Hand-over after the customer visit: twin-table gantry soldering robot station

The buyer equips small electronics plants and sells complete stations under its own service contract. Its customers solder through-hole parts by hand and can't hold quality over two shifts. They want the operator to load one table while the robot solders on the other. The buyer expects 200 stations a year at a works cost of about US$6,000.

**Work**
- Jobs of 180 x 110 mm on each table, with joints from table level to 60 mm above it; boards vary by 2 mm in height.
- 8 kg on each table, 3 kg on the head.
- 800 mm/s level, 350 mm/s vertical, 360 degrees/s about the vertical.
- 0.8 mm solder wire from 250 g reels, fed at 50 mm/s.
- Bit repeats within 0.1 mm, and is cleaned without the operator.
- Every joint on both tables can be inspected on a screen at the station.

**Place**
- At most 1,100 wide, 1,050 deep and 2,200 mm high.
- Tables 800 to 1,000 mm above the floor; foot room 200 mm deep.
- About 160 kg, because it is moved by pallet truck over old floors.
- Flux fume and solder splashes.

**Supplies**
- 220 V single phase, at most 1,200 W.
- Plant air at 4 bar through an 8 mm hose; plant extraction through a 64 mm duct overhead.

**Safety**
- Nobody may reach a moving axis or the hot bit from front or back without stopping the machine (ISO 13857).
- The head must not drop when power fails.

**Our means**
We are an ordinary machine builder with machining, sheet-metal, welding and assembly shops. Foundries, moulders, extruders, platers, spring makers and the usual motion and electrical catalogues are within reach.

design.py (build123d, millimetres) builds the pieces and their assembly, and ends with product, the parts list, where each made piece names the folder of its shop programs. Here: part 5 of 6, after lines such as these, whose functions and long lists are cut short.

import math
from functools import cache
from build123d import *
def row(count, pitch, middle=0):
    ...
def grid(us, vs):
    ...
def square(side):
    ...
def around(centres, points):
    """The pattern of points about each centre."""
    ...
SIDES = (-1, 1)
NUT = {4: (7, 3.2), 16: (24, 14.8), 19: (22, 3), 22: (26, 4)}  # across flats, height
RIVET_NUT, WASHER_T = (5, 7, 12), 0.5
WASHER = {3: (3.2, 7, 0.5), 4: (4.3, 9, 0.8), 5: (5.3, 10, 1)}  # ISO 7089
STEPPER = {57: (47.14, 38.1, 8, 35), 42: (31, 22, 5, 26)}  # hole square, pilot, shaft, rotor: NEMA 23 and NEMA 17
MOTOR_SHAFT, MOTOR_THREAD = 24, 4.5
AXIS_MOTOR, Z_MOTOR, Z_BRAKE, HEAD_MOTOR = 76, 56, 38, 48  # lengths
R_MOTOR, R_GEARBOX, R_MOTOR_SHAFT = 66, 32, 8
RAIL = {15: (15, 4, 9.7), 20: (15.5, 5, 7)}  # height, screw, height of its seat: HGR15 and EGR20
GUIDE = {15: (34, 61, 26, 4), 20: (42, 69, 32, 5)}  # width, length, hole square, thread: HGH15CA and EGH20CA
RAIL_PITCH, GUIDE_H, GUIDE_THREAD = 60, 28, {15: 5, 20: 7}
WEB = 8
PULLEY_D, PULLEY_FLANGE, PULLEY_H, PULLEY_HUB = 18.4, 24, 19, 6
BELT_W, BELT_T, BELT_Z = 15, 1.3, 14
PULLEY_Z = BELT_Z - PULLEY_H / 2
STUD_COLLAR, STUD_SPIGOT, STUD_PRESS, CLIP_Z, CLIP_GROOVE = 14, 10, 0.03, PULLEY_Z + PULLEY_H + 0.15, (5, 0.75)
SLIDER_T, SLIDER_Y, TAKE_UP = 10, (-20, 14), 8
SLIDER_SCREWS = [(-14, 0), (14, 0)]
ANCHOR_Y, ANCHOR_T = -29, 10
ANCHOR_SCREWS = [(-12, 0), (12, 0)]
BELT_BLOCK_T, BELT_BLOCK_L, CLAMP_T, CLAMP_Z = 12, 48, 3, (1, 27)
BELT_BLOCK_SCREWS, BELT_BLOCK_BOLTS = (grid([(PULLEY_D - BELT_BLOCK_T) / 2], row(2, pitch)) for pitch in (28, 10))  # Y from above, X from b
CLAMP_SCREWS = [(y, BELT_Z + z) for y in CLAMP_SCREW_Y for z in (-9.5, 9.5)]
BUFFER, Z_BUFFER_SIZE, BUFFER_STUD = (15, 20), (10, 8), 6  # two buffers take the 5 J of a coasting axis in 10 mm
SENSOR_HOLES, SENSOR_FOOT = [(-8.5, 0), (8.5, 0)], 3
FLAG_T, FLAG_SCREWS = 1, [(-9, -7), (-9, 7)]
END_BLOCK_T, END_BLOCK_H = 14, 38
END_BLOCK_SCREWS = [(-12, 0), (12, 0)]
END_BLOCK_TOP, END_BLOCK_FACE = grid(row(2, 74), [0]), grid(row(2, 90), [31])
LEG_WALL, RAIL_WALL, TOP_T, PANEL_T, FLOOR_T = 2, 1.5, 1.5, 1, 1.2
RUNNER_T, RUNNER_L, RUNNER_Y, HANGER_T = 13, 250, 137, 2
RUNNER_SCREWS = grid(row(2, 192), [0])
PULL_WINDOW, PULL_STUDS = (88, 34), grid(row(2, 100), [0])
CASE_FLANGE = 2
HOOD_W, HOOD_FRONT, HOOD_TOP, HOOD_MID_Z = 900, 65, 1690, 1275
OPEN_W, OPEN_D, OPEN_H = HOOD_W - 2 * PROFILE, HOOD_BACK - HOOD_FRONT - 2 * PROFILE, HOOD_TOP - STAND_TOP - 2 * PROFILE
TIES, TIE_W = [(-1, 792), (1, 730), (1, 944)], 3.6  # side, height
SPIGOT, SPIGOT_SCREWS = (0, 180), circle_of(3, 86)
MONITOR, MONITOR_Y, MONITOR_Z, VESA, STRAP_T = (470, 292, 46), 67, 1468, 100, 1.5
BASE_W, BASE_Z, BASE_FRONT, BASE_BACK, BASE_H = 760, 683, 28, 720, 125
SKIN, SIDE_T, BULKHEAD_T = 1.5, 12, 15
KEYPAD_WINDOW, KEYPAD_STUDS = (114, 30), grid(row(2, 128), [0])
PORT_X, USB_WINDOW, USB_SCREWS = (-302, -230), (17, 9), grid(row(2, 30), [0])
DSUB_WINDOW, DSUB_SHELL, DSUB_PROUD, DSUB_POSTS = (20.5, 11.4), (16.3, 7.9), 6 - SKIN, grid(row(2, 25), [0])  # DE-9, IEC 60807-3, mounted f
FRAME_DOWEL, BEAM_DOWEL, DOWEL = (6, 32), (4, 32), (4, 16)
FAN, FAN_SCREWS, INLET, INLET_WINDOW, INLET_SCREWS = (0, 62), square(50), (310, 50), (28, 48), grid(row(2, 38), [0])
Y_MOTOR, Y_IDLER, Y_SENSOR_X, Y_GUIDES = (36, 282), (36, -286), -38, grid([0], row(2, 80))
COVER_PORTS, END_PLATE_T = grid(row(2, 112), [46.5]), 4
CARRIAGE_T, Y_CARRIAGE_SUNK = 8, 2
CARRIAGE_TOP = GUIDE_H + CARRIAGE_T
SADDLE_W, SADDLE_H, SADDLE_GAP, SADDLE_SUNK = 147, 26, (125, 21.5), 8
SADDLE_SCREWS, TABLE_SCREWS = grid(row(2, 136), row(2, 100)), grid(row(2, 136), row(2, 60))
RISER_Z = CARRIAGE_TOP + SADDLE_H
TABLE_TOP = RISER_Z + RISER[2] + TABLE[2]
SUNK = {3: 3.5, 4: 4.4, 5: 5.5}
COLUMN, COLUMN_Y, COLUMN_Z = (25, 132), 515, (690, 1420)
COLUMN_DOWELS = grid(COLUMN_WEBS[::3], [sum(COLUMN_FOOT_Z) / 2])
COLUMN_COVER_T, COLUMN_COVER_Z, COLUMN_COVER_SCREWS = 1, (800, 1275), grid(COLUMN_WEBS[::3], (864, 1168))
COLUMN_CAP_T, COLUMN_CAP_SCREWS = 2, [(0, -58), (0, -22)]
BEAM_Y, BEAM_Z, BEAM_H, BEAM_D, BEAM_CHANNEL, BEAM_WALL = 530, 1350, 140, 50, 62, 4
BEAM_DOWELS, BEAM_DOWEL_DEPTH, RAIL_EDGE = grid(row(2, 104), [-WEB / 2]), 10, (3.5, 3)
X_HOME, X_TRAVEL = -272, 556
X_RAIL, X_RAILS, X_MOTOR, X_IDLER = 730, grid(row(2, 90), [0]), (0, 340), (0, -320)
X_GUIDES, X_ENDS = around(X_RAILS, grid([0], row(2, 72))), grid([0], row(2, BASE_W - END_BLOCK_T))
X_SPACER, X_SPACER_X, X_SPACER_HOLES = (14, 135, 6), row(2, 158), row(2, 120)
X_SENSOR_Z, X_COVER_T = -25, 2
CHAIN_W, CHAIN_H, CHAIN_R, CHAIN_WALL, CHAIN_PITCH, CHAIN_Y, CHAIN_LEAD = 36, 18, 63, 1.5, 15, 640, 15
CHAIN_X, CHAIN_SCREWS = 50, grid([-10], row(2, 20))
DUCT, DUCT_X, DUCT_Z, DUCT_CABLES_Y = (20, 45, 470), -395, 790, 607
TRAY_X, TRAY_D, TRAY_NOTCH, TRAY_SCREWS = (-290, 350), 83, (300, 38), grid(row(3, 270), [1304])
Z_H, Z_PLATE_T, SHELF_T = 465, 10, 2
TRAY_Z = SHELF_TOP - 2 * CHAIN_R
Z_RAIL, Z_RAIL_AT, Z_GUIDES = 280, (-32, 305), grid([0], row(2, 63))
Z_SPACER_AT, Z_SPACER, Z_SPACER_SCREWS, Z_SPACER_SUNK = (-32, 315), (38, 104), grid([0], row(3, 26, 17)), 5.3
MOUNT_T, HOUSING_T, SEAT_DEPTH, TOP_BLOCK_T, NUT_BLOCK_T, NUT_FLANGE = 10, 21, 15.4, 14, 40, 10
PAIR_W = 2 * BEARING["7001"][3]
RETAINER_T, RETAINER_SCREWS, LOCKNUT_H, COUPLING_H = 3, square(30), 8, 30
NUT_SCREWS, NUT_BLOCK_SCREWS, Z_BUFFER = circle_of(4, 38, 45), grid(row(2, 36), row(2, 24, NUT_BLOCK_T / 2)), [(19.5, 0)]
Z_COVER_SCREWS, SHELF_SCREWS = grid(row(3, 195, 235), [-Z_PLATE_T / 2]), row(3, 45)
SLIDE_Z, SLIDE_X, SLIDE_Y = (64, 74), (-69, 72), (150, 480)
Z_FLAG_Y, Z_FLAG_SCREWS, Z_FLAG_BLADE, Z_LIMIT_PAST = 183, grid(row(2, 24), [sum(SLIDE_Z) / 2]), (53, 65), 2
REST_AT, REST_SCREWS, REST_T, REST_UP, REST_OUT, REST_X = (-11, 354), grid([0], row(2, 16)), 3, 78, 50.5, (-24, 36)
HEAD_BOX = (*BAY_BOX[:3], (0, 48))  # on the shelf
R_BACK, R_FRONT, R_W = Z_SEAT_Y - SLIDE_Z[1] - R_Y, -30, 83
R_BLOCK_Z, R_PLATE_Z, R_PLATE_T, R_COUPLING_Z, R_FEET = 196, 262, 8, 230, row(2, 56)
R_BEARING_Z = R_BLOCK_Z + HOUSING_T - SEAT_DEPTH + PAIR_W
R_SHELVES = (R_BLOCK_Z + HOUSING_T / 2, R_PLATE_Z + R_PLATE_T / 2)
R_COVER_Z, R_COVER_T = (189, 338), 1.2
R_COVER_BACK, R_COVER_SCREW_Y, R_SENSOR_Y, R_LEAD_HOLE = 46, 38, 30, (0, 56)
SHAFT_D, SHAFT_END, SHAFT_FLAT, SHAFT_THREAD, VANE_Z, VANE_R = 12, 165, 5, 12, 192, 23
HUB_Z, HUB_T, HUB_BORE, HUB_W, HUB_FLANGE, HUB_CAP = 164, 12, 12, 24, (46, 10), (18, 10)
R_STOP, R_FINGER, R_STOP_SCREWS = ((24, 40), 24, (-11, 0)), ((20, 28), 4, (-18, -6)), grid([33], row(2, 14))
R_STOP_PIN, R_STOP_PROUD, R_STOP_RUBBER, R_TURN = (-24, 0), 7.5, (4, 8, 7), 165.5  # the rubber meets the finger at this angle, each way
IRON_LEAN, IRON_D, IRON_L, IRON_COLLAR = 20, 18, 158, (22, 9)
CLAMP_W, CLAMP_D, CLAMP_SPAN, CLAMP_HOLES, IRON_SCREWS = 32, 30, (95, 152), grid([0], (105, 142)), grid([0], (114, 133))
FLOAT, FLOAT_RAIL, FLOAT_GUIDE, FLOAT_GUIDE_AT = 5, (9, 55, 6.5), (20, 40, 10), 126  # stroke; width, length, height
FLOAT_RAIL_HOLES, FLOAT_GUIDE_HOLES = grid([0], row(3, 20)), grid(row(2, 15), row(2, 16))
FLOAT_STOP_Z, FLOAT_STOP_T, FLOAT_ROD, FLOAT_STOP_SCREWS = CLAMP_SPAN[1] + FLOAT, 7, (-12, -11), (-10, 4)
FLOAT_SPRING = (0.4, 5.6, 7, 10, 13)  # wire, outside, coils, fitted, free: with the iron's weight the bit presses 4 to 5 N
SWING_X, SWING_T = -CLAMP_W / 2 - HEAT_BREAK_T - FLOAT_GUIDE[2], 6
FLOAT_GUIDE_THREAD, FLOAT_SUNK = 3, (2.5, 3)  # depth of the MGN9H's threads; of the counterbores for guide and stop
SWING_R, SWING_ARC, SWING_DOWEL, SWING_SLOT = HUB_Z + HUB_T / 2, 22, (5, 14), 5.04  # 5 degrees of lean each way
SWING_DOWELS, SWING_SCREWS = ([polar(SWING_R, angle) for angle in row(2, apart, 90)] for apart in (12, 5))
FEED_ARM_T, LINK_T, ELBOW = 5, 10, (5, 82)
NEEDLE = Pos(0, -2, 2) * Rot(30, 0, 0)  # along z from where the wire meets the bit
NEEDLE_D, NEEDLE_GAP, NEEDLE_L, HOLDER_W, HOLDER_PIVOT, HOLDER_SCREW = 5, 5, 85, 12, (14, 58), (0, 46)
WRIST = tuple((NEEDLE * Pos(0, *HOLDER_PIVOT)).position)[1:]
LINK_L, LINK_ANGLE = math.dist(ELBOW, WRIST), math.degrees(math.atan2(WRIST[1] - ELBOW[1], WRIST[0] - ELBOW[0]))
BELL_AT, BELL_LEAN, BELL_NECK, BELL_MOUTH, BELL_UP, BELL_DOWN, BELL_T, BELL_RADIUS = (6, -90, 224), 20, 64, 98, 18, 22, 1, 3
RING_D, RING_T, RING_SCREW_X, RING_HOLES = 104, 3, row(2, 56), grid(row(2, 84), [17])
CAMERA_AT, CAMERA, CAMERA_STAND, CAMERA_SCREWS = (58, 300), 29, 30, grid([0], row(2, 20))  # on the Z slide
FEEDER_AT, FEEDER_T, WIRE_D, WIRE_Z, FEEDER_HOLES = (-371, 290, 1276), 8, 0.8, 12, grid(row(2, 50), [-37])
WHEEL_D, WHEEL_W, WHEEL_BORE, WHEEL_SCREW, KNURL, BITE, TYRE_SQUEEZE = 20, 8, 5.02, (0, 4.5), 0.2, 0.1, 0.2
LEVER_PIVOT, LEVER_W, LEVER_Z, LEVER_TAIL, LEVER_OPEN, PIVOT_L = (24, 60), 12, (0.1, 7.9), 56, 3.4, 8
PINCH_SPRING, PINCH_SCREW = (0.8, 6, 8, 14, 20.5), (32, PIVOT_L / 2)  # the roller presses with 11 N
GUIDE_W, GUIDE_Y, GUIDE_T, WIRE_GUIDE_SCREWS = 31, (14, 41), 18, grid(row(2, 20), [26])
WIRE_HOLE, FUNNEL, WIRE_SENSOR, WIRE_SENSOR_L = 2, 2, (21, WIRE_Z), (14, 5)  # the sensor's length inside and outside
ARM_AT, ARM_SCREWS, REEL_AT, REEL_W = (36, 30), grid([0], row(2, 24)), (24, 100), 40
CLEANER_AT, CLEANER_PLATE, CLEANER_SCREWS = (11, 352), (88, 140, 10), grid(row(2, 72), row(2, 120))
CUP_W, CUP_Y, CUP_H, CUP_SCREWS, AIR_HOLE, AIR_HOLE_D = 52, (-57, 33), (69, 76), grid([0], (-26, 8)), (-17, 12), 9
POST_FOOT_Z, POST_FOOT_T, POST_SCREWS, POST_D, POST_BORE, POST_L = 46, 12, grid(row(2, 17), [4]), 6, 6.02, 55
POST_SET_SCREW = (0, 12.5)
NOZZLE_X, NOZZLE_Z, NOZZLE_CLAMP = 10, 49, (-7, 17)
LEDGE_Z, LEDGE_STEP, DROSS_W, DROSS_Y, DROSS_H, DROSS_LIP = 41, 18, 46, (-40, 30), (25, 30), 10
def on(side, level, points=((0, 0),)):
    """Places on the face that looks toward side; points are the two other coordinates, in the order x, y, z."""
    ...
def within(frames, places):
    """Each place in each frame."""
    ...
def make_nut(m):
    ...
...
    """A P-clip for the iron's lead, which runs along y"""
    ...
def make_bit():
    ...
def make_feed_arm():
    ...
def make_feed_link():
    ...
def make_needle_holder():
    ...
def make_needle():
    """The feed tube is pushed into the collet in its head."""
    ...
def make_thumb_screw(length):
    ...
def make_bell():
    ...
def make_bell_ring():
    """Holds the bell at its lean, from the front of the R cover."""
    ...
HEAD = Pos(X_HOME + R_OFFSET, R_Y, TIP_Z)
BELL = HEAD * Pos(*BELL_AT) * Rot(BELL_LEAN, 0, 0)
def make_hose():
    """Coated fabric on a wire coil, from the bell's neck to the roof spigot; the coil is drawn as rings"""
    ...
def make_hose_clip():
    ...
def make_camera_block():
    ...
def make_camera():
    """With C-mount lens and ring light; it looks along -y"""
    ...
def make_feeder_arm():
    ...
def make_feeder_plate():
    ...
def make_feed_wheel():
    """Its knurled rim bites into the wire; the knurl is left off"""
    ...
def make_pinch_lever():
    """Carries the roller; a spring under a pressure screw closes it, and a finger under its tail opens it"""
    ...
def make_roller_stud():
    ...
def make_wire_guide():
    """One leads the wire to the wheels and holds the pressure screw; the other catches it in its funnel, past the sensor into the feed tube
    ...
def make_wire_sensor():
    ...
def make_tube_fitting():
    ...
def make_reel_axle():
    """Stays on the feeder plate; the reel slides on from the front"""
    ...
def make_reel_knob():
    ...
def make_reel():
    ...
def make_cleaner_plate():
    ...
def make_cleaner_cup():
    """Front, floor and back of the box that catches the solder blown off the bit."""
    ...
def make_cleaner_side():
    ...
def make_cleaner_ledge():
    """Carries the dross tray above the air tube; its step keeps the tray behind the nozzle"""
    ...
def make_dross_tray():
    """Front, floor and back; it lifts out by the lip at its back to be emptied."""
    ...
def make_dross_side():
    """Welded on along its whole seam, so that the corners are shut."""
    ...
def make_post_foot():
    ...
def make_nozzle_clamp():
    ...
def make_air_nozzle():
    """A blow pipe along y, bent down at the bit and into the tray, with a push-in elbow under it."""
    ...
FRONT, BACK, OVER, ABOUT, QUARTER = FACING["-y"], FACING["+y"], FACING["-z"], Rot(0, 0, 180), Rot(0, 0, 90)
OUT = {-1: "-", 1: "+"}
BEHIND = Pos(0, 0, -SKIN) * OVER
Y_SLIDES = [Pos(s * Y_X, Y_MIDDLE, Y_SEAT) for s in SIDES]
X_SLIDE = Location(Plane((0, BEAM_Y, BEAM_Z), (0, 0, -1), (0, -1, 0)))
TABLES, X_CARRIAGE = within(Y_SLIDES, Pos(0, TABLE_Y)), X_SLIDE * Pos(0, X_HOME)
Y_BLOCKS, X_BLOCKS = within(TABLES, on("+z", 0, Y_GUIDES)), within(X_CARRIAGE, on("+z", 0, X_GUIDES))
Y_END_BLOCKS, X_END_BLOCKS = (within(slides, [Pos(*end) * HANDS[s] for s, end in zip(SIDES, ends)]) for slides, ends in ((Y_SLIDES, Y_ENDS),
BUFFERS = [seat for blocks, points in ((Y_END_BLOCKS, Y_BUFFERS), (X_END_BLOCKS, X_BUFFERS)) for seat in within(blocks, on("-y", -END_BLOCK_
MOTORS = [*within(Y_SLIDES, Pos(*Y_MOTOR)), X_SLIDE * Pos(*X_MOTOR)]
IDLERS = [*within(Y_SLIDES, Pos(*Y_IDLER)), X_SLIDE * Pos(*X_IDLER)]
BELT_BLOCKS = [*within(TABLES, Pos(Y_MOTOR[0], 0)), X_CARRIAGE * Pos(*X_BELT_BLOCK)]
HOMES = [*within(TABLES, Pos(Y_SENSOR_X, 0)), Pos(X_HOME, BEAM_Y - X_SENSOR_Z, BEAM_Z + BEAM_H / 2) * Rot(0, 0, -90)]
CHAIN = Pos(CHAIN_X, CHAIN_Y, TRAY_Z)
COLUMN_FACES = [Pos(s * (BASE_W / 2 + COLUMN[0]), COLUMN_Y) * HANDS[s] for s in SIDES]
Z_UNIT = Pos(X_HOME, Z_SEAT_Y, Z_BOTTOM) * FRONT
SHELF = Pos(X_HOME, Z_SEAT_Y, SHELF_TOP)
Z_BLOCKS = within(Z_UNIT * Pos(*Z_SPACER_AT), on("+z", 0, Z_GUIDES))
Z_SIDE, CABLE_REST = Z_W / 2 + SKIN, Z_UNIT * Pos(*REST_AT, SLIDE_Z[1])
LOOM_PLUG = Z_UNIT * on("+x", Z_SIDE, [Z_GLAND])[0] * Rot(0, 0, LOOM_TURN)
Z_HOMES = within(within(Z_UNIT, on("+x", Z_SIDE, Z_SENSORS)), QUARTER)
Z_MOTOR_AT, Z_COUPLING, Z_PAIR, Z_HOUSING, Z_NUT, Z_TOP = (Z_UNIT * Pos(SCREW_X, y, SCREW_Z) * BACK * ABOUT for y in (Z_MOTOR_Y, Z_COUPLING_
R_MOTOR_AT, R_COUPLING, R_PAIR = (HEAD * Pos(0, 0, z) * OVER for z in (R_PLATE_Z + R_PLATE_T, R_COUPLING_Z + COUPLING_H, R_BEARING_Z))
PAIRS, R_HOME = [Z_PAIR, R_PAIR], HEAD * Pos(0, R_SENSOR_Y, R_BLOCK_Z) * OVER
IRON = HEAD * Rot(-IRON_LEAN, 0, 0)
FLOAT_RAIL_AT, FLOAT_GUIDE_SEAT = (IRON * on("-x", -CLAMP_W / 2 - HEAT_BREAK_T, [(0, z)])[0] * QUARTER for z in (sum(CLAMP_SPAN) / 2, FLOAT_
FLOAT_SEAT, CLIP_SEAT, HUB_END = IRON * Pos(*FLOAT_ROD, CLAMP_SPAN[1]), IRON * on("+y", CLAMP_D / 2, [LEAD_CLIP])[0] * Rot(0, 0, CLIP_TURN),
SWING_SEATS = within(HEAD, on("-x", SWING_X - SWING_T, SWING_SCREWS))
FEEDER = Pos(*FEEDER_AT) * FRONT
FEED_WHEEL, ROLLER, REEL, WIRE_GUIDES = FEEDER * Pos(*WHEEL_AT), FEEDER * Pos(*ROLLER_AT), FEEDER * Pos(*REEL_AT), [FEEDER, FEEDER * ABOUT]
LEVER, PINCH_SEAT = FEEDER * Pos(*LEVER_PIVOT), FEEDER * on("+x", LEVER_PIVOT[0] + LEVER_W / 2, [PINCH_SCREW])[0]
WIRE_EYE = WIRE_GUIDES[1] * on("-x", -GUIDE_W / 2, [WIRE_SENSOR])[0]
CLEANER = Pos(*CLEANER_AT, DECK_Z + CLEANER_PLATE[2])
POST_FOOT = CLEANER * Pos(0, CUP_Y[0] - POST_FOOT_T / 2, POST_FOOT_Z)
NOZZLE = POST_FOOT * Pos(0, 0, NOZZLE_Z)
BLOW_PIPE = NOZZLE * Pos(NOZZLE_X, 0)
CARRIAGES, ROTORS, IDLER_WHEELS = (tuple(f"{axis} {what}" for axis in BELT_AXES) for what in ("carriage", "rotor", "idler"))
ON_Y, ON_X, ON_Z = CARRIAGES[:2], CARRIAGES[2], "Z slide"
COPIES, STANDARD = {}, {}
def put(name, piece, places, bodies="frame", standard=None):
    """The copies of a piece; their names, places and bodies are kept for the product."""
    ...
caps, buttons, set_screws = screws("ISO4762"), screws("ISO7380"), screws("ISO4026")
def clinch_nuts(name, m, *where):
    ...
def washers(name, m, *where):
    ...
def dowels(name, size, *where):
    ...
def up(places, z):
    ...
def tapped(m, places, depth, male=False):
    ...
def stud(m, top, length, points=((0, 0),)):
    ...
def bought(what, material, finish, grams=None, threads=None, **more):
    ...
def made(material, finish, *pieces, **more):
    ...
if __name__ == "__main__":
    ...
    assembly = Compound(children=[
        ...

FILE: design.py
        *put("Y carriage", make_y_carriage(), up(TABLES, GUIDE_H), ON_Y),  # Y carriage
        *caps("Y carriage screw", 5, 12, within(Y_BLOCKS, on("+z", CARRIAGE_TOP - Y_CARRIAGE_SUNK, square(GUIDE[20][2]))), ON_Y),  # Y carriage screw
        *caps("Belt block screw", 4, 12, within(BELT_BLOCKS[:2], on("+z", CARRIAGE_TOP - SUNK[4], BELT_BLOCK_SCREWS)), ON_Y),  # Belt block screw
        *put("Y cover", make_y_cover(), Y_SLIDES),  # Y cover
        *put("Y end plate", make_y_end_plate(), within(Y_END_BLOCKS, Pos(0, (END_BLOCK_T + END_PLATE_T) / 2))),  # Y end plate
        *buttons("End plate screw", 4, 12, within(Y_END_BLOCKS, on("+y", END_BLOCK_T / 2 + END_PLATE_T, COVER_PORTS + END_BLOCK_FACE))),  # End plate screw
        *put("Saddle", make_saddle(), up(TABLES, CARRIAGE_TOP), ON_Y),  # Saddle
        *caps("Saddle screw", 4, 25, within(TABLES, on("+z", RISER_Z - SADDLE_SUNK, SADDLE_SCREWS)), ON_Y),  # Saddle screw
        *put("Riser", make_riser(), up(TABLES, RISER_Z), ON_Y),  # Riser
        *put("Table", make_table(), up(TABLES, TABLE_TOP), ON_Y),  # Table
        *caps("Table screw", 5, 65, within(TABLES, on("+z", TABLE_TOP - SUNK[5], TABLE_SCREWS)), ON_Y),  # Table screw

        *put("End block", make_end_block(), Y_END_BLOCKS + X_END_BLOCKS),  # End block
        *caps("End block screw", 4, 16, within(Y_END_BLOCKS + X_END_BLOCKS, on("-z", -WEB, END_BLOCK_SCREWS))),  # End block screw
        *put("Buffer", make_buffer(*BUFFER), BUFFERS),  # Buffer

        *put("Axis motor", make_stepper(57, AXIS_MOTOR), within(up(MOTORS, -WEB), QUARTER)),  # Axis motor
        *put("Axis rotor", make_rotor(57, AXIS_MOTOR), up(MOTORS, -WEB), ROTORS),  # Axis rotor
        *caps("Axis motor screw", 4, 12, within(MOTORS, on("-z", -WEB - 5, square(STEPPER[57][0])))),  # Axis motor screw
        *put("Pulley", make_pulley(), up(MOTORS, PULLEY_Z), ROTORS),  # Pulley
        *set_screws("Pulley set screw", 4, 6, within(MOTORS, on("+x", 9.5, [(0, PULLEY_Z - PULLEY_HUB / 2)])), ROTORS),  # Pulley set screw
        *put("Y belt", make_belt(Y_MOTOR[1] - Y_IDLER[1]), up(MOTORS[:2], BELT_Z)),  # Y belt
        *put("X belt", make_belt(X_MOTOR[1] - X_IDLER[1]), up(MOTORS[2], BELT_Z)),  # X belt
        *put("Idler", make_idler(), up(IDLERS, PULLEY_Z), IDLER_WHEELS),  # Idler
        *put("Idler inner ring", make_inner_ring("686"), up(IDLERS, PULLEY_Z) + up(IDLERS, PULLEY_Z + PULLEY_H - 5), standard="BEARING 686"),  # Idler inner ring
        *put("Idler outer ring", make_outer_ring("686"), up(IDLERS, PULLEY_Z) + up(IDLERS, PULLEY_Z + PULLEY_H - 5), IDLER_WHEELS * 2, "BEARING 686"),  # Idler outer ring
        *put("Idler spacer", make_idler_spacer(), up(IDLERS, PULLEY_Z + 5)),  # Idler spacer
        *put("Idler stud", make_idler_stud(), IDLERS),  # Idler stud
        *put("Idler clip", make_e_clip(), up(IDLERS, CLIP_Z), standard="DIN6799 5"),  # Idler clip
        *put("Idler slider", make_idler_slider(), up(IDLERS, -WEB)),  # Idler slider
        *put("Tension anchor", make_tension_anchor(), within(IDLERS, Pos(0, ANCHOR_Y, -WEB))),  # Tension anchor
        *caps("Slider screw", 4, 16, within(IDLERS, on("-z", -WEB - SLIDER_T, SLIDER_SCREWS + around([(0, ANCHOR_Y)], ANCHOR_SCREWS)))),  # Slider screw
        *caps("Tension screw", 4, 20, within(IDLERS, on("-y", ANCHOR_Y - ANCHOR_T / 2, [(0, -WEB - SLIDER_T / 2)]))),  # Tension screw
        *put("Belt block", make_belt_block(), BELT_BLOCKS, CARRIAGES),  # Belt block
        *put("Belt clamp", make_belt_clamp(), within(BELT_BLOCKS, Pos(PULLEY_D / 2 + BELT_T, 0)), CARRIAGES),  # Belt clamp
        *caps("Belt clamp screw", 3, 10, within(BELT_BLOCKS, on("+x", PULLEY_D / 2 + BELT_T + CLAMP_T, CLAMP_SCREWS)), CARRIAGES),  # Belt clamp screw
        *put("Home sensor", make_sensor(), [*within(HOMES[:2], ABOUT), HOMES[2]]),  # Home sensor
        *buttons("Sensor screw", 3, 8, within(HOMES, on("+z", SENSOR_FOOT, SENSOR_HOLES))),  # Sensor screw
        *put("Home flag", make_home_flag(), up(HOMES, GUIDE_H), CARRIAGES),  # Home flag
        *buttons("Flag screw", 3, 6, within(HOMES, on("-z", GUIDE_H - FLAG_T, FLAG_SCREWS)), CARRIAGES),  # Flag screw

        *put("Column", make_column(), [Pos(s * (BASE_W + COLUMN[0]) / 2, COLUMN_Y, COLUMN_Z[0]) for s in SIDES]),  # Column
        *caps("Column screw", 6, 35, [at for s in SIDES for at in on(OUT[s] + "x", s * (BASE_W / 2 + COLUMN[0]), around([(COLUMN_Y, COLUMN_Z[0])], COLUMN_HOLES))]),  # Column screw
        *caps("Beam screw", 6, 35, [at for s in SIDES for at in on(OUT[s] + "x", s * (BASE_W / 2 + COLUMN[0]), around([(COLUMN_Y, COLUMN_Z[0])], BEAM_HOLES))]),  # Beam screw
        *dowels("Column dowel", FRAME_DOWEL, within(COLUMN_FACES, on("+x", -COLUMN[0] - SIDE_T, COLUMN_DOWELS))),  # Column dowel
        *dowels("Beam dowel", BEAM_DOWEL, [X_SLIDE * at for s in SIDES for at in on(OUT[s] + "y", s * (BASE_W / 2 - BEAM_DOWEL_DEPTH), BEAM_DOWELS)]),  # Beam dowel
        *put("Column cover", make_column_cover(), COLUMN_FACES),  # Column cover
        *buttons("Column cover screw", 4, 8, within(COLUMN_FACES, on("+x", COLUMN_COVER_T, COLUMN_COVER_SCREWS))),  # Column cover screw
        *put("Column cap", make_column_cap(), on("+z", COLUMN_Z[1], grid(row(2, BASE_W + COLUMN[0]), [COLUMN_Y]))),  # Column cap
        *buttons("Cap screw", 4, 10, on("+z", COLUMN_Z[1] + COLUMN_CAP_T, around(grid(row(2, BASE_W + COLUMN[0]), [COLUMN_Y]), COLUMN_CAP_SCREWS))),  # Cap screw
        *put("Cable duct", make_duct(), Pos(DUCT_X, COLUMN_Y + COLUMN[1] / 2, DUCT_Z)),  # Cable duct
        *put("X beam", make_x_beam(), X_SLIDE),  # X beam
        *put("X rail", make_rail(15, X_RAIL), within(X_SLIDE, on("+z", 0, X_RAILS))),  # X rail
        *caps("X rail screw", 4, 16, within(X_SLIDE, on("+z", RAIL[15][2], around(X_RAILS, rail_holes(X_RAIL))))),  # X rail screw
        *put("X guide block", make_guide_block(15), X_BLOCKS, ON_X),  # X guide block
        *put("X carriage", make_x_carriage(), up(X_CARRIAGE, GUIDE_H), ON_X),  # X carriage
        *caps("X carriage screw", 4, 8, within(X_CARRIAGE, on("+z", CARRIAGE_TOP - SUNK[4], around(X_GUIDES, square(GUIDE[15][2])))), ON_X),  # X carriage screw
        *caps("X belt block screw", 4, 30, within(BELT_BLOCKS[2], on("-z", CLAMP_Z[0] + SUNK[4], BELT_BLOCK_BOLTS)), ON_X),  # X belt block screw
        *put("X spacer", make_x_spacer(), within(X_CARRIAGE, on("+z", CARRIAGE_TOP, grid(X_SPACER_X, [0]))), ON_X),  # X spacer
        *put("X cover", make_x_cover(), up(X_SLIDE, END_BLOCK_H)),  # X cover
        *buttons("X cover screw", 4, 10, within(X_END_BLOCKS, on("+z", END_BLOCK_H + X_COVER_T, END_BLOCK_TOP))),  # X cover screw
        *put("Chain tray", make_chain_tray(), Pos(0, BEAM_Y + BEAM_D, TRAY_Z)),  # Chain tray
        *clinch_nuts("Tray clinch nut", 3, within(CHAIN, on("-z", -SKIN, CHAIN_SCREWS))),  # Tray clinch nut
        *buttons("Tray screw", 4, 8, on("+y", BEAM_Y + BEAM_D + SKIN, TRAY_SCREWS)),  # Tray screw
        *put("Cable chain", make_cable_chain(), CHAIN),  # Cable chain
        *buttons("Chain screw", 3, 6, within([CHAIN, CHAIN * Pos(X_HOME, 0, 2 * CHAIN_R)], on("+z", CHAIN_WALL, CHAIN_SCREWS)), ("frame", ON_X)),  # Chain screw

        *put("Z back plate", make_z_back_plate(), Z_UNIT, ON_X),  # Z back plate
        *washers("Z plate washer", 5, within(X_CARRIAGE, on("-z", GUIDE_H, grid(X_SPACER_X, X_SPACER_HOLES))), ON_X),  # Z plate washer
        *caps("Z plate screw", 5, 25, within(X_CARRIAGE, on("-z", GUIDE_H - 1, grid(X_SPACER_X, X_SPACER_HOLES))), ON_X),  # Z plate screw
        *put("Z rail", make_rail(15, Z_RAIL), Z_UNIT * Pos(*Z_RAIL_AT), ON_X),  # Z rail
        *caps("Z rail screw", 4, 16, within(Z_UNIT * Pos(*Z_RAIL_AT), on("+z", RAIL[15][2], rail_holes(Z_RAIL))), ON_X),  # Z rail screw
        *put("Z guide block", make_guide_block(15), Z_BLOCKS, ON_Z),  # Z guide block
        *put("Z spacer", make_z_spacer(), Z_UNIT * Pos(*Z_SPACER_AT, GUIDE_H), ON_Z),  # Z spacer
        *caps("Z spacer screw", 4, 35, within(Z_BLOCKS, on("+z", SLIDE_Z[0] - Z_SPACER_SUNK, square(GUIDE[15][2]))), ON_Z),  # Z spacer screw
        *put("Z motor mount", make_z_motor_mount(), Z_MOTOR_AT, ON_X),  # Z motor mount
        *put("Z bearing block", make_z_bearing_block(), Z_HOUSING, ON_X),  # Z bearing block
        *put("Z top block", make_z_top_block(), Z_TOP, ON_X),  # Z top block
        *caps("Z block screw", 4, 12, within(Z_UNIT, on("-z", SUNK[4] - Z_PLATE_T, Z_BLOCK_SCREWS)), ON_X),  # Z block screw
        *dowels("Dowel", DOWEL, within(Z_UNIT, on("+z", -Z_PLATE_T, Z_DOWELS)), ON_X),  # Dowel
        *put("Z motor", make_stepper(57, Z_MOTOR), Z_MOTOR_AT * QUARTER, ON_X),  # Z motor
        *put("Z brake", make_ring(8.2, 50, Z_BRAKE), up(Z_MOTOR_AT, -Z_MOTOR - Z_BRAKE), ON_X),  # Z brake
        *put("Z rotor", make_rotor(57, Z_MOTOR), Z_MOTOR_AT, "Z screw"),  # Z rotor
        *caps("Z motor screw", 4, 12, within(Z_MOTOR_AT, on("-z", -5, square(STEPPER[57][0]))), ON_X),  # Z motor screw
        *put("Z coupling", make_coupling(8), Z_COUPLING, "Z screw"),  # Z coupling
        *put("R coupling", make_coupling(R_MOTOR_SHAFT), R_COUPLING, "tool"),  # R coupling
        *set_screws("Coupling set screw", 4, 8, [at * on("+x", tip + 8, [hole])[0] for at, tips in ((Z_COUPLING, (3.5, 3.5)), (R_COUPLING, (3.5, 4))) for tip, hole in zip(tips, COUPLING_SCREWS)], ("Z screw", "tool")),  # Coupling set screw
        *put("Ball screw", make_ball_screw(), Z_PAIR, "Z screw"),  # Ball screw
        *put("Ball nut", make_ball_nut(), Z_NUT, ON_Z),  # Ball nut
        *put("Nut block", make_nut_block(), Z_NUT, ON_Z),  # Nut block
        *caps("Flange screw", 5, 20, within(Z_NUT, on("-z", -NUT_FLANGE, NUT_SCREWS)), ON_Z),  # Flange screw
        *put("Pair inner ring", make_inner_ring("7001"), within(PAIRS, on("+z", 0) + on("+z", PAIR_W / 2)), ("Z screw", "tool")),  # Pair inner ring
        *put("Pair outer ring", make_outer_ring("7001"), within(PAIRS, on("+z", 0) + on("+z", PAIR_W / 2)), (ON_X, ON_Z)),  # Pair outer ring
        *put("Retainer", make_retainer(), PAIRS, (ON_X, ON_Z)),  # Retainer
        *caps("Retainer screw", 3, 10, within(PAIRS, on("-z", -RETAINER_T, RETAINER_SCREWS)), (ON_X, ON_Z)),  # Retainer screw
        *put("Locknut", make_locknut(), PAIRS, ("Z screw", "tool")),  # Locknut
        *put("Top inner ring", make_inner_ring("6000"), Z_TOP, "Z screw", "BEARING 6000"),  # Top inner ring
        *put("Top outer ring", make_outer_ring("6000"), Z_TOP, ON_X, "BEARING 6000"),  # Top outer ring
        *put("Z buffer", make_buffer(*Z_BUFFER_SIZE), [Z_HOUSING * on("+z", HOUSING_T, Z_BUFFER)[0], Z_TOP * on("-z", 0, Z_BUFFER)[0]], ON_X),  # Z buffer
        *put("Z cover", make_z_cover(), Z_UNIT, ON_X),  # Z cover
        *clinch_nuts("Cover clinch nut", 3, within(Z_HOMES, on("-z", -SKIN, SENSOR_HOLES)), ON_X),  # Cover clinch nut
        *buttons("Z cover screw", 3, 8, within(Z_UNIT, on("+x", Z_SIDE, Z_COVER_SCREWS) + on("-x", -Z_SIDE, Z_COVER_SCREWS)), ON_X),  # Z cover screw
        *put("Limit sensor", make_side_sensor(), [*Z_HOMES, R_HOME], (ON_X, ON_X, ON_Z)),  # Limit sensor
        *buttons("Limit screw", 3, 8, within([*Z_HOMES, R_HOME], on("+z", SENSOR_FOOT, SENSOR_HOLES)), (ON_X, ON_X, ON_Z)),  # Limit screw
        *put("Loom plug", make_elbow_plug(), LOOM_PLUG, ON_X),  # Loom plug
        *put("Loom plug nut", make_nut(19), LOOM_PLUG * BEHIND, ON_X),  # Loom plug nut
        *put("Head shelf", make_head_shelf(), SHELF, ON_X),  # Head shelf
        *clinch_nuts("Shelf clinch nut", 3, within(SHELF, on("-z", -SHELF_T, SHELF_CHAIN_NUTS) + on("+z", 0, SHELF_FLAG_NUTS)), ON_X),  # Shelf clinch nut
        *clinch_nuts("Box clinch nut", 4, within(SHELF, on("-z", -SHELF_T, case_screws(HEAD_BOX))), ON_X),  # Box clinch nut
        *buttons("Shelf screw", 4, 10, within(SHELF, on("+z", 0, grid(SHELF_SCREWS, [Z_PLATE_T / 2])) + on("+z", CASE_FLANGE, case_screws(HEAD_BOX))), ON_X),  # Shelf screw
        *put("Z slide", make_z_slide(), up(Z_UNIT, SLIDE_Z[0]), ON_Z),  # Z slide
        *caps("Slide screw", 5, 20, within(Z_UNIT, on("+z", SLIDE_Z[1], SLIDE_SCREWS)), ON_Z),  # Slide screw
        *caps("Head screw", 4, 16, within(Z_UNIT, on("-z", SLIDE_Z[0] + SUNK[4], HEAD_SCREWS)), ON_Z),  # Head screw
        *put("Cable rest", make_cable_rest(), CABLE_REST, ON_Z),  # Cable rest
        *buttons("Rest screw", 4, 10, within(CABLE_REST, on("+z", REST_T, REST_SCREWS)), ON_Z),  # Rest screw
        *put("Head cable tie", make_cable_tie(REST_X, (-REST_T, 7), 0), CABLE_REST * Pos(0, REST_UP + 18, REST_OUT) * FRONT, ON_Z),  # Head cable tie
        *put("Z flag", make_z_flag(), Z_UNIT * Pos(SLIDE_X[1], Z_FLAG_Y), ON_Z),  # Z flag
        *buttons("Z flag screw", 3, 6, within(Z_UNIT * Pos(SLIDE_X[1], Z_FLAG_Y), on("+x", FLAG_T, Z_FLAG_SCREWS)), ON_Z),  # Z flag screw

        *put("R bearing block", make_r_bearing_block(), up(HEAD, R_BLOCK_Z), ON_Z),  # R bearing block
        *put("R motor plate", make_r_motor_plate(), up(HEAD, R_PLATE_Z), ON_Z),  # R motor plate
        *put("R gear motor", make_gear_motor(), R_MOTOR_AT, ON_Z),  # R gear motor
        *put("R gear output", make_gear_output(), R_MOTOR_AT, "tool"),  # R gear output
        *put("Head motor", make_stepper(42, HEAD_MOTOR), FEED_WHEEL * Pos(0, 0, -FEEDER_T) * ABOUT, ON_Z),  # Head motor
        *put("Head rotor", make_rotor(42, HEAD_MOTOR), FEED_WHEEL * Pos(0, 0, -FEEDER_T), "feed wheel"),  # Head rotor
        *caps("Head motor screw", 3, 8, within([R_MOTOR_AT * Pos(0, 0, R_PLATE_T), FEED_WHEEL], on("+z", -SUNK[3], square(STEPPER[42][0]))), ON_Z),  # Head motor screw
        *put("R shaft", make_r_shaft(), HEAD, "tool"),  # R shaft
        *put("R vane", make_r_vane(), up(HEAD, VANE_Z), "tool"),  # R vane
        *put("R sleeve", make_r_sleeve(), up(HEAD, HUB_Z + HUB_T), "tool"),  # R sleeve
        *put("R cover", make_r_cover(), up(HEAD, R_COVER_Z[0]), ON_Z),  # R cover
        *buttons("R cover screw", 3, 6, [HEAD * at for s in SIDES for at in on(OUT[s] + "x", s * (R_W / 2 + R_COVER_T), grid([R_COVER_SCREW_Y], R_SHELVES))], ON_Z),  # R cover screw
        *put("Tool hub", make_tool_hub(), up(HEAD, HUB_Z), "tool"),  # Tool hub
        *set_screws("Hub set screw", 5, 10, HEAD * on("+x", SHAFT_FLAT + 10, [(0, HUB_Z + HUB_T / 2)])[0], "tool"),  # Hub set screw
        *put("Hub cap", make_hub_cap(), HUB_END, "tool"),  # Hub cap
        *caps("Hub screw", 5, 20, up(HUB_END, HUB_CAP[1]), "tool"),  # Hub screw
        *put("R stop", make_r_stop(), up(HEAD, R_BLOCK_Z), ON_Z),  # R stop
        *caps("R stop screw", 4, 16, within(HEAD, on("-z", R_BLOCK_Z + R_STOP[2][0] + SUNK[4], R_STOP_SCREWS)), ON_Z),  # R stop screw
        *dowels("R stop pin", DOWEL, HEAD * Pos(*R_STOP_PIN, HUB_Z + HUB_T + R_STOP_PROUD - DOWEL[1]), "tool"),  # R stop pin
        *put("R stop rubber", make_ring(*R_STOP_RUBBER), HEAD * Pos(*R_STOP_PIN, HUB_Z + HUB_T), "tool"),  # R stop rubber
        *dowels("Swing dowel", SWING_DOWEL, within(HEAD, on("+x", SWING_X - SWING_T, SWING_DOWELS)), "tool"),  # Swing dowel
        *put("Swing plate", make_swing_plate(), HEAD * Pos(SWING_X, 0), "tool"),  # Swing plate
        *washers("Swing washer", 4, SWING_SEATS, "tool"),  # Swing washer
        *caps("Swing screw", 4, 16, up(SWING_SEATS, WASHER[4][2]), "tool"),  # Swing screw
        *put("Float guide block", make_float_guide(), FLOAT_GUIDE_SEAT, "tool"),  # Float guide block
        *caps("Float guide screw", 3, 6, within(IRON, on("-x", SWING_X - SWING_T + FLOAT_SUNK[0], FLOAT_SCREWS[0])), "tool"),  # Float guide screw
        *put("Float stop", make_float_stop(), up(IRON, FLOAT_STOP_Z), "tool"),  # Float stop
        *caps("Float stop screw", 3, 8, within(IRON, on("-x", SWING_X - SWING_T + FLOAT_SUNK[1], FLOAT_SCREWS[1])), "tool"),  # Float stop screw
        *put("Float spring", make_spring(FLOAT_SPRING), FLOAT_SEAT, "tool"),  # Float spring
        *put("Float shoulder screw", make_shoulder_screw(FLOAT + FLOAT_STOP_T), FLOAT_SEAT, "iron"),  # Float shoulder screw
        *put("Float rail", make_float_rail(), FLOAT_RAIL_AT, "iron"),  # Float rail
        *put("Heat break", make_heat_break(), IRON, "iron"),  # Heat break
        *put("Iron clamp", make_iron_clamp(), IRON, "iron"),  # Iron clamp
        *caps("Iron clamp screw", 3, 12, within(FLOAT_RAIL_AT, on("+z", FLOAT_RAIL[2] - SUNK[3], FLOAT_RAIL_HOLES)), "iron"),  # Iron clamp screw
        *put("Lead clip", make_lead_clip(), CLIP_SEAT, "iron"),  # Lead clip
        *buttons("Lead clip screw", 3, 6, up(CLIP_SEAT, 2), "iron"),  # Lead clip screw
        *put("Soldering iron", make_iron(), IRON, "iron"),  # Soldering iron
        *put("Soldering bit", make_bit(), IRON, "iron"),  # Soldering bit
        *set_screws("Iron set screw", 4, 6, within(IRON, on("-y", -IRON_D / 2 - 6, IRON_SCREWS)), "iron"),  # Iron set screw
        *put("Feed arm", make_feed_arm(), HEAD * Pos(CLAMP_W / 2, 0), "iron"),  # Feed arm
        *buttons("Feed arm screw", 4, 10, within(IRON, on("+x", CLAMP_W / 2 + FEED_ARM_T, CLAMP_HOLES)), "iron"),  # Feed arm screw
        *put("Feed link", make_feed_link(), HEAD * Pos(CLAMP_W / 2, *ELBOW) * Rot(LINK_ANGLE, 0, 0), "iron"),  # Feed link
        *put("Needle holder", make_needle_holder(), HEAD * NEEDLE, "iron"),  # Needle holder
        *put("Feed needle", make_needle(), HEAD * NEEDLE, "iron"),  # Feed needle
        *put("Short thumb screw", make_thumb_screw(10), [HEAD * on("+x", CLAMP_W / 2 + FEED_ARM_T, [ELBOW])[0], HEAD * NEEDLE * on("+x", NEEDLE_D / 2 + 10, [HOLDER_SCREW])[0]], "iron"),  # Short thumb screw
        *put("Long thumb screw", make_thumb_screw(16), HEAD * on("+x", CLAMP_W / 2, [WRIST])[0], "iron"),  # Long thumb screw
        *put("Bell ring", make_bell_ring(), HEAD * Pos(*BELL_AT), ON_Z),  # Bell ring
        *put("Fume bell", make_bell(), BELL, ON_Z),  # Fume bell
        *buttons("Ring screw", 4, 10, within(HEAD, on("-y", R_FRONT - R_COVER_T - RING_T, [(BELL_AT[0] + x, R_SHELVES[1]) for x in RING_SCREW_X])), ON_Z),  # Ring screw
        *put("Fume hose", make_hose(), BELL),  # Fume hose
        *put("Hose clip", make_hose_clip(), [BELL * Pos(0, 0, 10) * ABOUT, Pos(*SPIGOT, HOOD_TOP - 15)], (ON_Z, "frame")),  # Hose clip
        *put("Camera block", make_camera_block(), Z_UNIT * Pos(*CAMERA_AT, SLIDE_Z[1]), ON_Z),  # Camera block
        *put("Camera", make_camera(), Z_UNIT * Pos(*CAMERA_AT, SLIDE_Z[1] + CAMERA_STAND), ON_Z),  # Camera
        *caps("Camera screw", 3, 40, within(Z_UNIT * Pos(*CAMERA_AT), on("-z", SLIDE_Z[0] + SUNK[3], CAMERA_SCREWS)), ON_Z),  # Camera screw
        *put("Feeder arm", make_feeder_arm(), FEEDER * Pos(*ARM_AT, -FEEDER_T), ON_Z),  # Feeder arm
        *put("Feeder plate", make_feeder_plate(), FEEDER, ON_Z),  # Feeder plate
        *caps("Feeder screw", 4, 16, within(FEEDER * Pos(*ARM_AT), on("+z", 0, ARM_SCREWS)), ON_Z),  # Feeder screw
        *put("Feed wheel", make_feed_wheel(), FEED_WHEEL, "feed wheel"),  # Feed wheel
        *set_screws("Wheel set screw", 3, 4, FEED_WHEEL * on("+x", 6, [WHEEL_SCREW])[0], "feed wheel"),  # Wheel set screw
        *put("Pinch lever", make_pinch_lever(), FEEDER, "pinch lever"),  # Pinch lever
        *put("Lever shoulder screw", make_shoulder_screw(PIVOT_L), LEVER, ON_Z),  # Lever shoulder screw
        *put("Pinch spring", make_spring(PINCH_SPRING), PINCH_SEAT, ON_Z),  # Pinch spring
        *washers("Pressure washer", 3, up(PINCH_SEAT, PINCH_SPRING[3]), ON_Z),  # Pressure washer
        *caps("Pressure screw", 3, 35, up(PINCH_SEAT, PINCH_SPRING[3] + WASHER[3][2]), ON_Z),  # Pressure screw
        *put("Roller stud", make_roller_stud(), up(ROLLER, LEVER_Z[1]), "pinch lever"),  # Roller stud

        *put("Pinch roller", make_ring(8.1, WHEEL_D, 6), up(ROLLER, WIRE_Z - 3), "pinch roller"),  # Pinch roller
        *put("Wire guide", make_wire_guide(), WIRE_GUIDES, ON_Z),  # Wire guide
        *buttons("Wire guide screw", 3, 25, within(WIRE_GUIDES, on("+z", GUIDE_T, WIRE_GUIDE_SCREWS)), ON_Z),  # Wire guide screw
        *put("Tube fitting", make_tube_fitting(), FEEDER * on("-y", -GUIDE_Y[1], [(0, WIRE_Z)])[0], ON_Z),  # Tube fitting
        *put("Wire sensor", make_wire_sensor(), WIRE_EYE, ON_Z),  # Wire sensor
        *put("Reel axle", make_reel_axle(), REEL, ON_Z),  # Reel axle
        *caps("Reel axle screw", 4, 16, REEL * on("-z", -FEEDER_T)[0], ON_Z),  # Reel axle screw
        *put("Reel knob", make_reel_knob(), up(REEL, REEL_W + 1), ON_Z),  # Reel knob
        *put("Solder reel", make_reel(), up(REEL, 0.5), "reel"),  # Solder reel

        *put("Cleaner plate", make_cleaner_plate(), CLEANER),  # Cleaner plate
        *caps("Cleaner screw", 4, 12, within(CLEANER, on("+z", -SUNK[4], CLEANER_SCREWS))),  # Cleaner screw
        *put("Cleaner cup", make_cleaner_cup(), CLEANER),  # Cleaner cup
        *put("Cleaner side", make_cleaner_side(), [CLEANER * Pos(x, 0) for x in row(2, CUP_W + SKIN)]),  # Cleaner side
        *put("Cleaner ledge", make_cleaner_ledge(), up(CLEANER, LEDGE_Z)),  # Cleaner ledge
        *put("Dross tray", make_dross_tray(), up(CLEANER, LEDGE_Z)),  # Dross tray
        *put("Dross side", make_dross_side(), within(CLEANER, on("+z", LEDGE_Z, grid(row(2, DROSS_W + PANEL_T), [0])))),  # Dross side
        *put("Tube grommet", make_grommet(AIR_HOLE_D, SKIN), within(CLEANER, on("-y", CUP_Y[0], [AIR_HOLE]) + on("+y", CUP_Y[1], [AIR_HOLE]))),  # Tube grommet
        *buttons("Cup screw", 4, 8, within(CLEANER, on("+z", SKIN, CUP_SCREWS))),  # Cup screw
        *put("Post foot", make_post_foot(), POST_FOOT),  # Post foot
        *clinch_nuts("Cup clinch nut", 3, within(POST_FOOT, on("+y", POST_FOOT_T / 2 + SKIN, POST_SCREWS))),  # Cup clinch nut
        *buttons("Post foot screw", 3, 16, within(POST_FOOT, on("-y", -POST_FOOT_T / 2, POST_SCREWS))),  # Post foot screw
        *dowels("Nozzle post", (POST_D, POST_L), up(POST_FOOT, 2)),  # Nozzle post
        *set_screws("Post set screw", 3, 3, POST_FOOT * on("-y", -POST_FOOT_T / 2, [POST_SET_SCREW])[0]),  # Post set screw
        *put("Nozzle clamp", make_nozzle_clamp(), NOZZLE),  # Nozzle clamp
        *put("Air nozzle", make_air_nozzle(), BLOW_PIPE),  # Air nozzle
        *set_screws("Nozzle set screw", 3, 4, within(NOZZLE, on("-x", NOZZLE_CLAMP[0]) + on("+x", NOZZLE_CLAMP[1]))),  # Nozzle set screw
    ])

    WHITE, ALU, BLACK, STEEL, RUBBER = "#ecedee paint", "aluminium", "black plastic", "steel", "black rubber"
    AXIS_STEPPER = "stepper motor NEMA 23, 57 x 76, 2 N m, 3 A, 48 V"
    Z_STEPPER = "stepper motor NEMA 23, 57 x 56, 1.2 N m, 2.8 A, 48 V, with 24 V power-off brake 1 N m and its varistor"
    HEAD_STEPPER = "stepper motor NEMA 17, 42 x 48, 0.5 N m, 1.5 A, 48 V"
    R_STEPPER = "stepper motor NEMA 17, 42 x 34, 0.28 N m, 1.3 A, 48 V, with planetary gearbox 5:1"
    GUIDE_9 = "miniature profile rail guide MGN9H, size 9"
    GUIDE_15, GUIDE_20, SCREW_SET = "profile rail guide HGH15, size 15", "profile rail guide EGH20, size 20", "ball screw 1620 with nut, 16 x 20 lead, ends machined"
    SIGNAL_TOWER, CURTAIN_SET = "LED signal tower 50 mm, three lamps, 24 V 3 W, folding foot", "safety light curtain 13 x 28, 12 beams, 24 V"
    KEYPAD_UNIT, SCREEN_UNIT = "keypad with three-digit display for the motion controller", "monitor 19.5 inch, 12 V 18 W, VESA 100"
    IRON_UNIT = "robot soldering iron 36 V 200 W with thermocouple and bit"
    panel_nut = {m: bought(f"panel nut M{m}x1", "brass", "chrome", None, tapped(m, on("-z", 0), NUT[m][1])) for m in (19, 22)}
    pieces = {
        **STANDARD,
        **made("mild steel S235", WHITE, "Stand top", "Foot plate", "Leg", "Hinge leg", "Side rail", "Knee post", "Top side rail", "Cross rail", "Top rail", "Catch rail", "Drawer hanger"),
        **made("steel DC01", WHITE, "Apron", "Knee panel", "Knee lining", "Side panel", "Upper side panel", "Bay floor", "Pendant holder", "Drawer pan", "Drawer front", "Bay door",
               "Rear door", "Monitor panel", "R cover"),
        **made("steel DC01", "#a9a8ac paint", "Fascia"),
        **made("steel DC01", "#cdd0d3 paint", "Z cover", "Head shelf"),
        **made("steel DC01", "#3f3e47 paint", "Cleaner cup", "Cleaner side", "Cleaner ledge"),
        **made("steel DC01", "zinc steel", "Base pan", "Monitor strap", "Chain tray", "Home flag", "Z flag", "R vane", "Retainer", "Belt clamp", "Cable rest"),
        **made("stainless steel 304", "stainless steel", "Deck", "Side deck", "Bell ring", "Fume bell", "Feed arm", "Dross tray", "Dross side"),
        **made("spring steel", STEEL, "Float spring", "Pinch spring"),
        **made("stainless steel 303", "stainless steel", "Idler spacer", "R sleeve", "Hub cap", "Feed wheel"),
        **made("alloy steel 42CrMo4", "blackened steel", "Idler stud"),
        **made("alloy steel 42CrMo4", "nickel", "R shaft", threads=stud(12, R_BEARING_Z + 10, 10)),
        **made("aluminium 6063-T6", ALU, "Front post", "Rear post", "Hood cross rail", "Hood side rail", "Y housing", "Y cover", "Saddle", "Riser", "Column", "X beam"),
        **made("aluminium 6061-T6", ALU, "Base side", "Bulkhead", "Y carriage", "Y end plate", "Table", "End block", "Idler slider", "Tension anchor", "Belt block", "X carriage", "X spacer",
               "Z back plate", "Z spacer", "Z motor mount", "Z bearing block", "Z top block", "Nut block", "Z slide", "R bearing block", "R motor plate", "Tool hub", "Swing plate",
               "Iron clamp", "Float stop", "R stop", "Pinch lever", "Feed link", "Needle holder", "Camera block", "Feeder arm", "Feeder plate", "Wire guide", "Reel axle", "Cleaner plate", "Post foot", "Nozzle clamp"),
        **made("aluminium 5052-H32", ALU, "X cover", "Column cap", "Column cover"),
        **made("phenolic laminate", "#8b8378 plastic", "Heat break"),
        **made("acrylic", "clear", "Side window", "Rear window", "Roof"),
        **made("acrylic", "#2b2f2e plastic", "Door pane"),
        **made("FR4", "green", "IO board"),
        "Weld nut": bought("hexagon nut M16, unplated for welding", "mild steel S235", STEEL, None, tapped(16, on("-z", 0), NUT[16][1])),
        "Levelling foot": bought("levelling foot M16, 100 pad", STEEL, "chrome", 480, stud(16, 100, 56)),
        "Grommet": bought("grommet for a 50 mm hole", "rubber", "white rubber"),
        "Tube grommet": bought("grommet for a 9 mm hole", "rubber", RUBBER),
        "Foot pad": bought("levelling foot M16, 100 pad", "rubber", RUBBER),
        "Robot foot": bought("machine foot M8, 43 pad with rubber sole", STEEL, "chrome", 70, stud(8, 14, 14)),
        "Pull": bought("recessed pull 112 x 48", "ABS", BLACK, None, stud(4, 0, 8, PULL_STUDS)),
        "Pull shell": bought("recessed pull 112 x 48", "ABS", "chrome"),
        "Runner channel": bought("ball-bearing drawer slide 35 x 250 with end stops and hold-in detent", STEEL, "zinc steel", 130, tapped(4, on("+x", RUNNER_T, RUNNER_SCREWS), 4)),
        "Runner bar": bought("ball-bearing drawer slide 35 x 250 with end stops and hold-in detent", STEEL, "zinc steel", 80, tapped(4, on("-x", 0, RUNNER_SCREWS), 8)),
        "Computer": bought("fanless industrial computer, 128 GB solid-state drive, 220 V 60 W", ALU, "dark grey paint", 2200),
        "Heater controller": bought("soldering controller 220 V 200 W with thermostat and thermal fuse, set and read by RS-485", STEEL, "dark grey paint", 1800),
        "Heater contactor": bought("enclosed contactor, two poles 250 V 16 A and a mirror contact, coil 24 V", "ABS V0", "light grey plastic", 280),
        "Keyboard": bought("USB keyboard with touch pad, 5 V", "ABS", BLACK, 400),
        "Drawer grommet": bought("grommet for a 22 mm hole", "rubber", RUBBER),
        "Door switch": bought("fail-safe inductive door switch, 24 V, wired in series", "PA6", "yellow plastic"),
        "Column cover screw": {**STANDARD["Column cover screw"], "finish": "blackened steel"},
        "Mains box": bought("mains distribution box 220 V with 6 A circuit breaker and earth bar", "ABS V0", "light grey plastic", 350),
        "Junction box": bought("junction box with keyed multipole sockets", "ABS V0", "light grey plastic", 120),
        "Air set": bought("filter regulator 0.3 to 0.6 MPa with solenoid valve 24 V 3 W", ALU, ALU, 450),
        "Gland": bought("cable gland M22 with strain relief", "PA6", BLACK, None, stud(22, 0, 10)),
        "Air union": bought("bulkhead push-in union M22 for 8 mm air hose", "brass", "chrome", None, stud(22, 0, 10)),
        **{name: panel_nut[22] for name in ("Gland nut", "Stop nut", "Buzzer nut", "Socket nut")},
        **{name: panel_nut[19] for name in ("Button nut", "Loom plug nut")},
        **{name: bought("hammer nut M5 for slot 8", STEEL, "zinc steel", None, tapped(5, on("+z", -0.7), 5.8)) for name in COPIES if name.endswith("hammer nut")},
        # A leaf on its back keeps it in the upright slot until the screw is in
        "Post hammer nut": bought("hammer nut M5 for slot 8, self-holding", STEEL, "zinc steel", None, tapped(5, on("+z", -0.7), 5.8)),
        "Rivet nut": bought("knurled rivet nut M5, flush head", STEEL, "zinc steel", None, tapped(5, on("+z", 0), RIVET_NUT[2])),
        "Deck clinch nut": {**STANDARD["Deck clinch nut"], "material": "stainless steel 420, hardened", "finish": "stainless steel"},  # for stainless sheet up to HRB 90
        "Door knob": bought("knob 25 with M4 stud", "PA6", BLACK, None, stud(4, 0, 6)),
        **{name: bought("butt hinge 44 x 44", "zinc", "black paint") for name in ("Frame leaf", "Door leaf")},
        "Bay catch": bought("magnetic door catch 40 N, long", "PA6", BLACK),
        "Hood catch": bought("magnetic door catch 40 N, short", "PA6", BLACK),
        "Corner cube": bought("three-way corner connector 30 with caps", ALU, ALU),
        "Cube cap": bought("three-way corner connector 30 with caps", "PA6", "#aaa7ac plastic"),
        **{name: bought("slot cover strip 8, cut to length", "PVC", "#bdbabf plastic") for name in ("Post slot cover", "Rail slot cover")},
        **{name: bought(f"glazing channel for slot 8, {length} long", "rubber EPDM", "grey rubber") for name, length in (("Upright gasket", OPEN_H), ("Level gasket", OPEN_D))},
        "Hood angle": bought("die-cast angle bracket 26 x 26", ALU, ALU),
        "Monitor": bought(SCREEN_UNIT, "ABS", "#1d2030 plastic", 1900, tapped(4, on("-z", -MONITOR[2], square(VESA)), 10)),
        "Monitor screen": bought(SCREEN_UNIT, "glass", "#161a20 plastic", 300),
        "Screen bed": bought(SCREEN_UNIT, "rubber", RUBBER),
        "Light curtain": bought(CURTAIN_SET, ALU, "#d9a516 paint", 120),
        "Curtain cap": bought(CURTAIN_SET, "PA6", BLACK),
        **{name: bought(f"cable tie {TIE_W} x {length}", "PA6", BLACK, flexible=True) for name, length in (("Cable tie", 250), ("Head cable tie", 200))},
        **{name: bought("wide washer ISO 7093 M5", STEEL, "zinc steel") for name in ("Roof washer", "Window washer")},
        **{name: bought(SIGNAL_TOWER, "ABS", "#dfe1e6 plastic", 35) for name in ("Tower foot", "Tower body", "Tower collar", "Tower cap")},
        "Tower pole": bought(SIGNAL_TOWER, ALU, ALU),
        **{name: bought(SIGNAL_TOWER, "PC", colour + " plastic") for name, colour in (("Green lamp", "#16822c"), ("Amber lamp", "#ffd91c"), ("Red lamp", "#9a0f18"))},
        "Roof spigot": bought("duct flange 64", ALU, ALU),
        "Push button": bought("metal push button 19 mm, 24 V", "stainless steel", "chrome", 22, stud(19, 0, 14)),
        "Start button": bought("metal push button 19 mm with lamp ring, 24 V", "stainless steel", "chrome", 22, stud(19, 0, 14)),
        "Emergency stop button": bought("emergency stop button 22 mm, two break contacts, 24 V", "PA6", "#b0182a plastic", 45, stud(22, 2, 14)),
        "Stop collar": bought("guard collar for a 22 mm mushroom head", "PA6", "#d88a1e plastic"),
        "Keypad": bought(KEYPAD_UNIT, "ABS", "#77767a plastic", 60, stud(4, 0, 8, KEYPAD_STUDS)),
        "Keypad dome": bought(KEYPAD_UNIT, "PET", "#cfcfcf plastic"),
        "Keypad display": bought(KEYPAD_UNIT, "PC", "#c81e28 plastic"),
        "Light switch": bought("rocker switch KCD4, green, 24 V", "PA6", BLACK, 14),
        "Green rocker": bought("rocker switch KCD4, green, 24 V", "PC", "#1c7a52 plastic"),
        "Mains switch": bought("rocker switch KCD4, red, two poles, 250 V 16 A", "PA6", BLACK, 14),
        "Red rocker": bought("rocker switch KCD4, red, two poles, 250 V 16 A", "PC", "#b3122a plastic"),
        "Pendant socket": bought("D-sub socket, 9 poles", STEEL, STEEL, 12, tapped(3, on("+z", -SKIN, DSUB_POSTS), 6)),
        "Jack post": bought("D-sub jack post M3", "brass", "nickel", None, stud(3, 0, 6)),
        "USB socket": bought("USB-A panel socket", STEEL, STEEL, 12, tapped(3, on("+z", -SKIN, USB_SCREWS), 6)),
        "Buzzer": bought("panel buzzer 22 mm, 24 V 0.5 W", "ABS", BLACK, 20, stud(22, 0, 20)),
        "Tie mount": bought("self-adhesive tube holder 20 x 20", "PA6", "white plastic"),
        "Motor driver": bought("microstep driver 48 V (24 to 70), 4.2 A peak, with plug-in terminals", ALU, "black paint", 230),
        "Power supply": bought("enclosed power supply 220 V to 48 V, 350 W, with mounting feet", ALU, ALU, 760),
        "Control supply": bought("enclosed power supply 220 V to 24 V, 75 W, current-limited, with mounting feet", ALU, ALU, 280),
        "Motion controller": bought("six-axis motion controller 24 V 5 W", STEEL, "dark grey paint", 380),
        "Earth star washer": bought("serrated toothed lock washer DIN 6798 M4", STEEL, "zinc steel"),
        "Earth lug": bought("ring terminal M4 for the earth wire", "copper", "tin"),
        "DIN rail": bought("top-hat mounting strip EN 60715, 35 x 7.5", STEEL, "zinc steel"),
        "Terminal row": bought("clip-on fuse terminals, six ways in two tiers, with 4 A fuses", "PA6", "grey plastic", 60),
        "Contactor": bought("clip-on contactor with mirror contact, coil 24 V, 25 A", "PA6", "light grey plastic", 190),
        "Safety relay": bought("clip-on safety relay, two channels, 24 V, monitored reset, two instant and two delayed contacts", "PA6", "yellow plastic", 160),
        "Fan": bought("fan 60 x 20, 24 V 2 W", "PBT-GF30", BLACK, 50, tapped(4, on("+z", 0, FAN_SCREWS), 20)),
        "Mains inlet": bought("mains inlet IEC C14 with filter and 4 A fuse, 250 V", "PA6-GF30 V0", BLACK, 70, tapped(3, on("+z", -SKIN, INLET_SCREWS), 6)),
        "Inlet plug": bought("moulded cord plug IEC C13, 250 V 10 A", "PVC", BLACK),
        "Mains plug": bought("moulded mains plug with earth pin, 250 V 10 A", "PVC", BLACK),
        "Cable duct": bought("self-adhesive cable trunking 20 x 45", "PVC", "light grey plastic"),
        "Round socket": bought("keyed circular socket 22 mm with plug, 5 A a pin", "zinc", "chrome", 45, stud(22, 0, 14)),
        "Y rail": bought(GUIDE_20, STEEL, STEEL),
        "Y guide block": bought(GUIDE_20, STEEL, STEEL, 240, tapped(5, on("+z", GUIDE_H, square(GUIDE[20][2])), GUIDE_THREAD[20])),
        **{name: bought(GUIDE_15, STEEL, STEEL) for name in ("X rail", "Z rail")},
        **{name: bought(GUIDE_15, STEEL, STEEL, 180, tapped(4, on("+z", GUIDE_H, square(GUIDE[15][2])), GUIDE_THREAD[15])) for name in ("X guide block", "Z guide block")},
        "Float rail": bought(GUIDE_9, "stainless steel", STEEL),
        "Float guide block": bought(GUIDE_9, "stainless steel", STEEL, 26, tapped(3, on("+z", FLOAT_GUIDE[2], FLOAT_GUIDE_HOLES), FLOAT_GUIDE_THREAD)),
        **{name: bought(f"shoulder screw 4 x {length}, M3", "stainless steel", "stainless steel", None, stud(3, 0, 6))
           for name, length in (("Float shoulder screw", FLOAT + FLOAT_STOP_T), ("Lever shoulder screw", PIVOT_L))},
        **{name: bought("rubber buffer {} x {} with M4 stud".format(*size), "rubber", RUBBER, grams, stud(4, 0, BUFFER_STUD)) for name, size, grams in (("Buffer", BUFFER, 7), ("Z buffer", Z_BUFFER_SIZE, 2))},
        "Axis motor": bought(AXIS_STEPPER, STEEL, "black paint", 760),
        "Axis rotor": bought(AXIS_STEPPER, STEEL, STEEL, 290),
        "Pulley": bought("timing pulley HTD 3M, 20 teeth, 3 mm pitch", ALU, ALU, None, tapped(4, on("+x", 9, [(0, -PULLEY_HUB / 2)]), 5)),
        "Idler": bought("toothed idler pulley HTD 3M, 20 teeth, 3 mm pitch", ALU, ALU),
        "Y belt": bought("open toothed belt HTD 3M, 3 mm pitch, 15 wide, cut to 1197", "rubber", RUBBER),
        "X belt": bought("open toothed belt HTD 3M, 3 mm pitch, 15 wide, cut to 1380", "rubber", RUBBER),
        "Home sensor": bought("slotted photo sensor, home switch, 24 V", "PBT-GF30", BLACK, 4),
        "Limit sensor": bought("slotted photo sensor, side slot, home and limit switch, 24 V", "PBT-GF30", "grey plastic", 4),
        "Cable chain": bought(f"one-piece band cable chain 15 x 33, R{CHAIN_R}, with strain relief at both ends", "PA6", BLACK, flexible=True),
        "Z motor": bought(Z_STEPPER, STEEL, "black paint", 510),
        "Z brake": bought(Z_STEPPER, STEEL, "black paint", 350),
        "Z rotor": bought(Z_STEPPER, STEEL, STEEL, 190),
        **{name: bought("flexible coupling 25 x 30, 8 to 8", ALU, ALU, None, tapped(4, on("+x", 12.5, COUPLING_SCREWS), 8.5)) for name in ("Z coupling", "R coupling")},
        "Ball screw": bought(SCREW_SET, STEEL, STEEL, None, stud(12, 0, 10)),
        "Ball nut": bought(SCREW_SET, STEEL, STEEL),
        **{name: bought("angular contact ball bearing 7001, 12 x 28 x 8, sealed", STEEL, STEEL) for name in ("Pair inner ring", "Pair outer ring")},
        "Locknut": bought("self-locking bearing locknut M12x1", STEEL, "blackened steel", None, tapped(12, on("+z", 0), LOCKNUT_H)),
        "Loom plug": bought("keyed elbow plug and socket, 19 mm, 5 A a pin", "PA6", BLACK, 25, stud(19, 0, 7)),
        "Head motor": bought(HEAD_STEPPER, STEEL, "black paint", 270, tapped(3, on("+z", 0, square(STEPPER[42][0])), MOTOR_THREAD)),
        "Head rotor": bought(HEAD_STEPPER, STEEL, STEEL, 90),
        "R gear motor": bought(R_STEPPER, STEEL, "black paint", 370, tapped(3, on("+z", 0, square(STEPPER[42][0])), MOTOR_THREAD)),
        "R gear output": bought(R_STEPPER, STEEL, STEEL, 130),
        "Lead clip": bought("P-clip for 6 mm cable", "PA6", BLACK),
        "R stop rubber": bought("rubber tube 8 x 4, cut to 7", "rubber", RUBBER),
        "Wire sensor": bought("photoelectric sensor M4, diffuse, 24 V", "stainless steel", "stainless steel", 3, stud(4, 0, WIRE_SENSOR_L[0])),
        "Reel knob": bought("knurled knob 30 with M4 stud", "PA6", BLACK, None, stud(4, 0, 8)),
        "Soldering iron": bought(IRON_UNIT, "stainless steel", "stainless steel", 110),
        "Soldering bit": bought(IRON_UNIT, "copper", "blackened steel", 6),
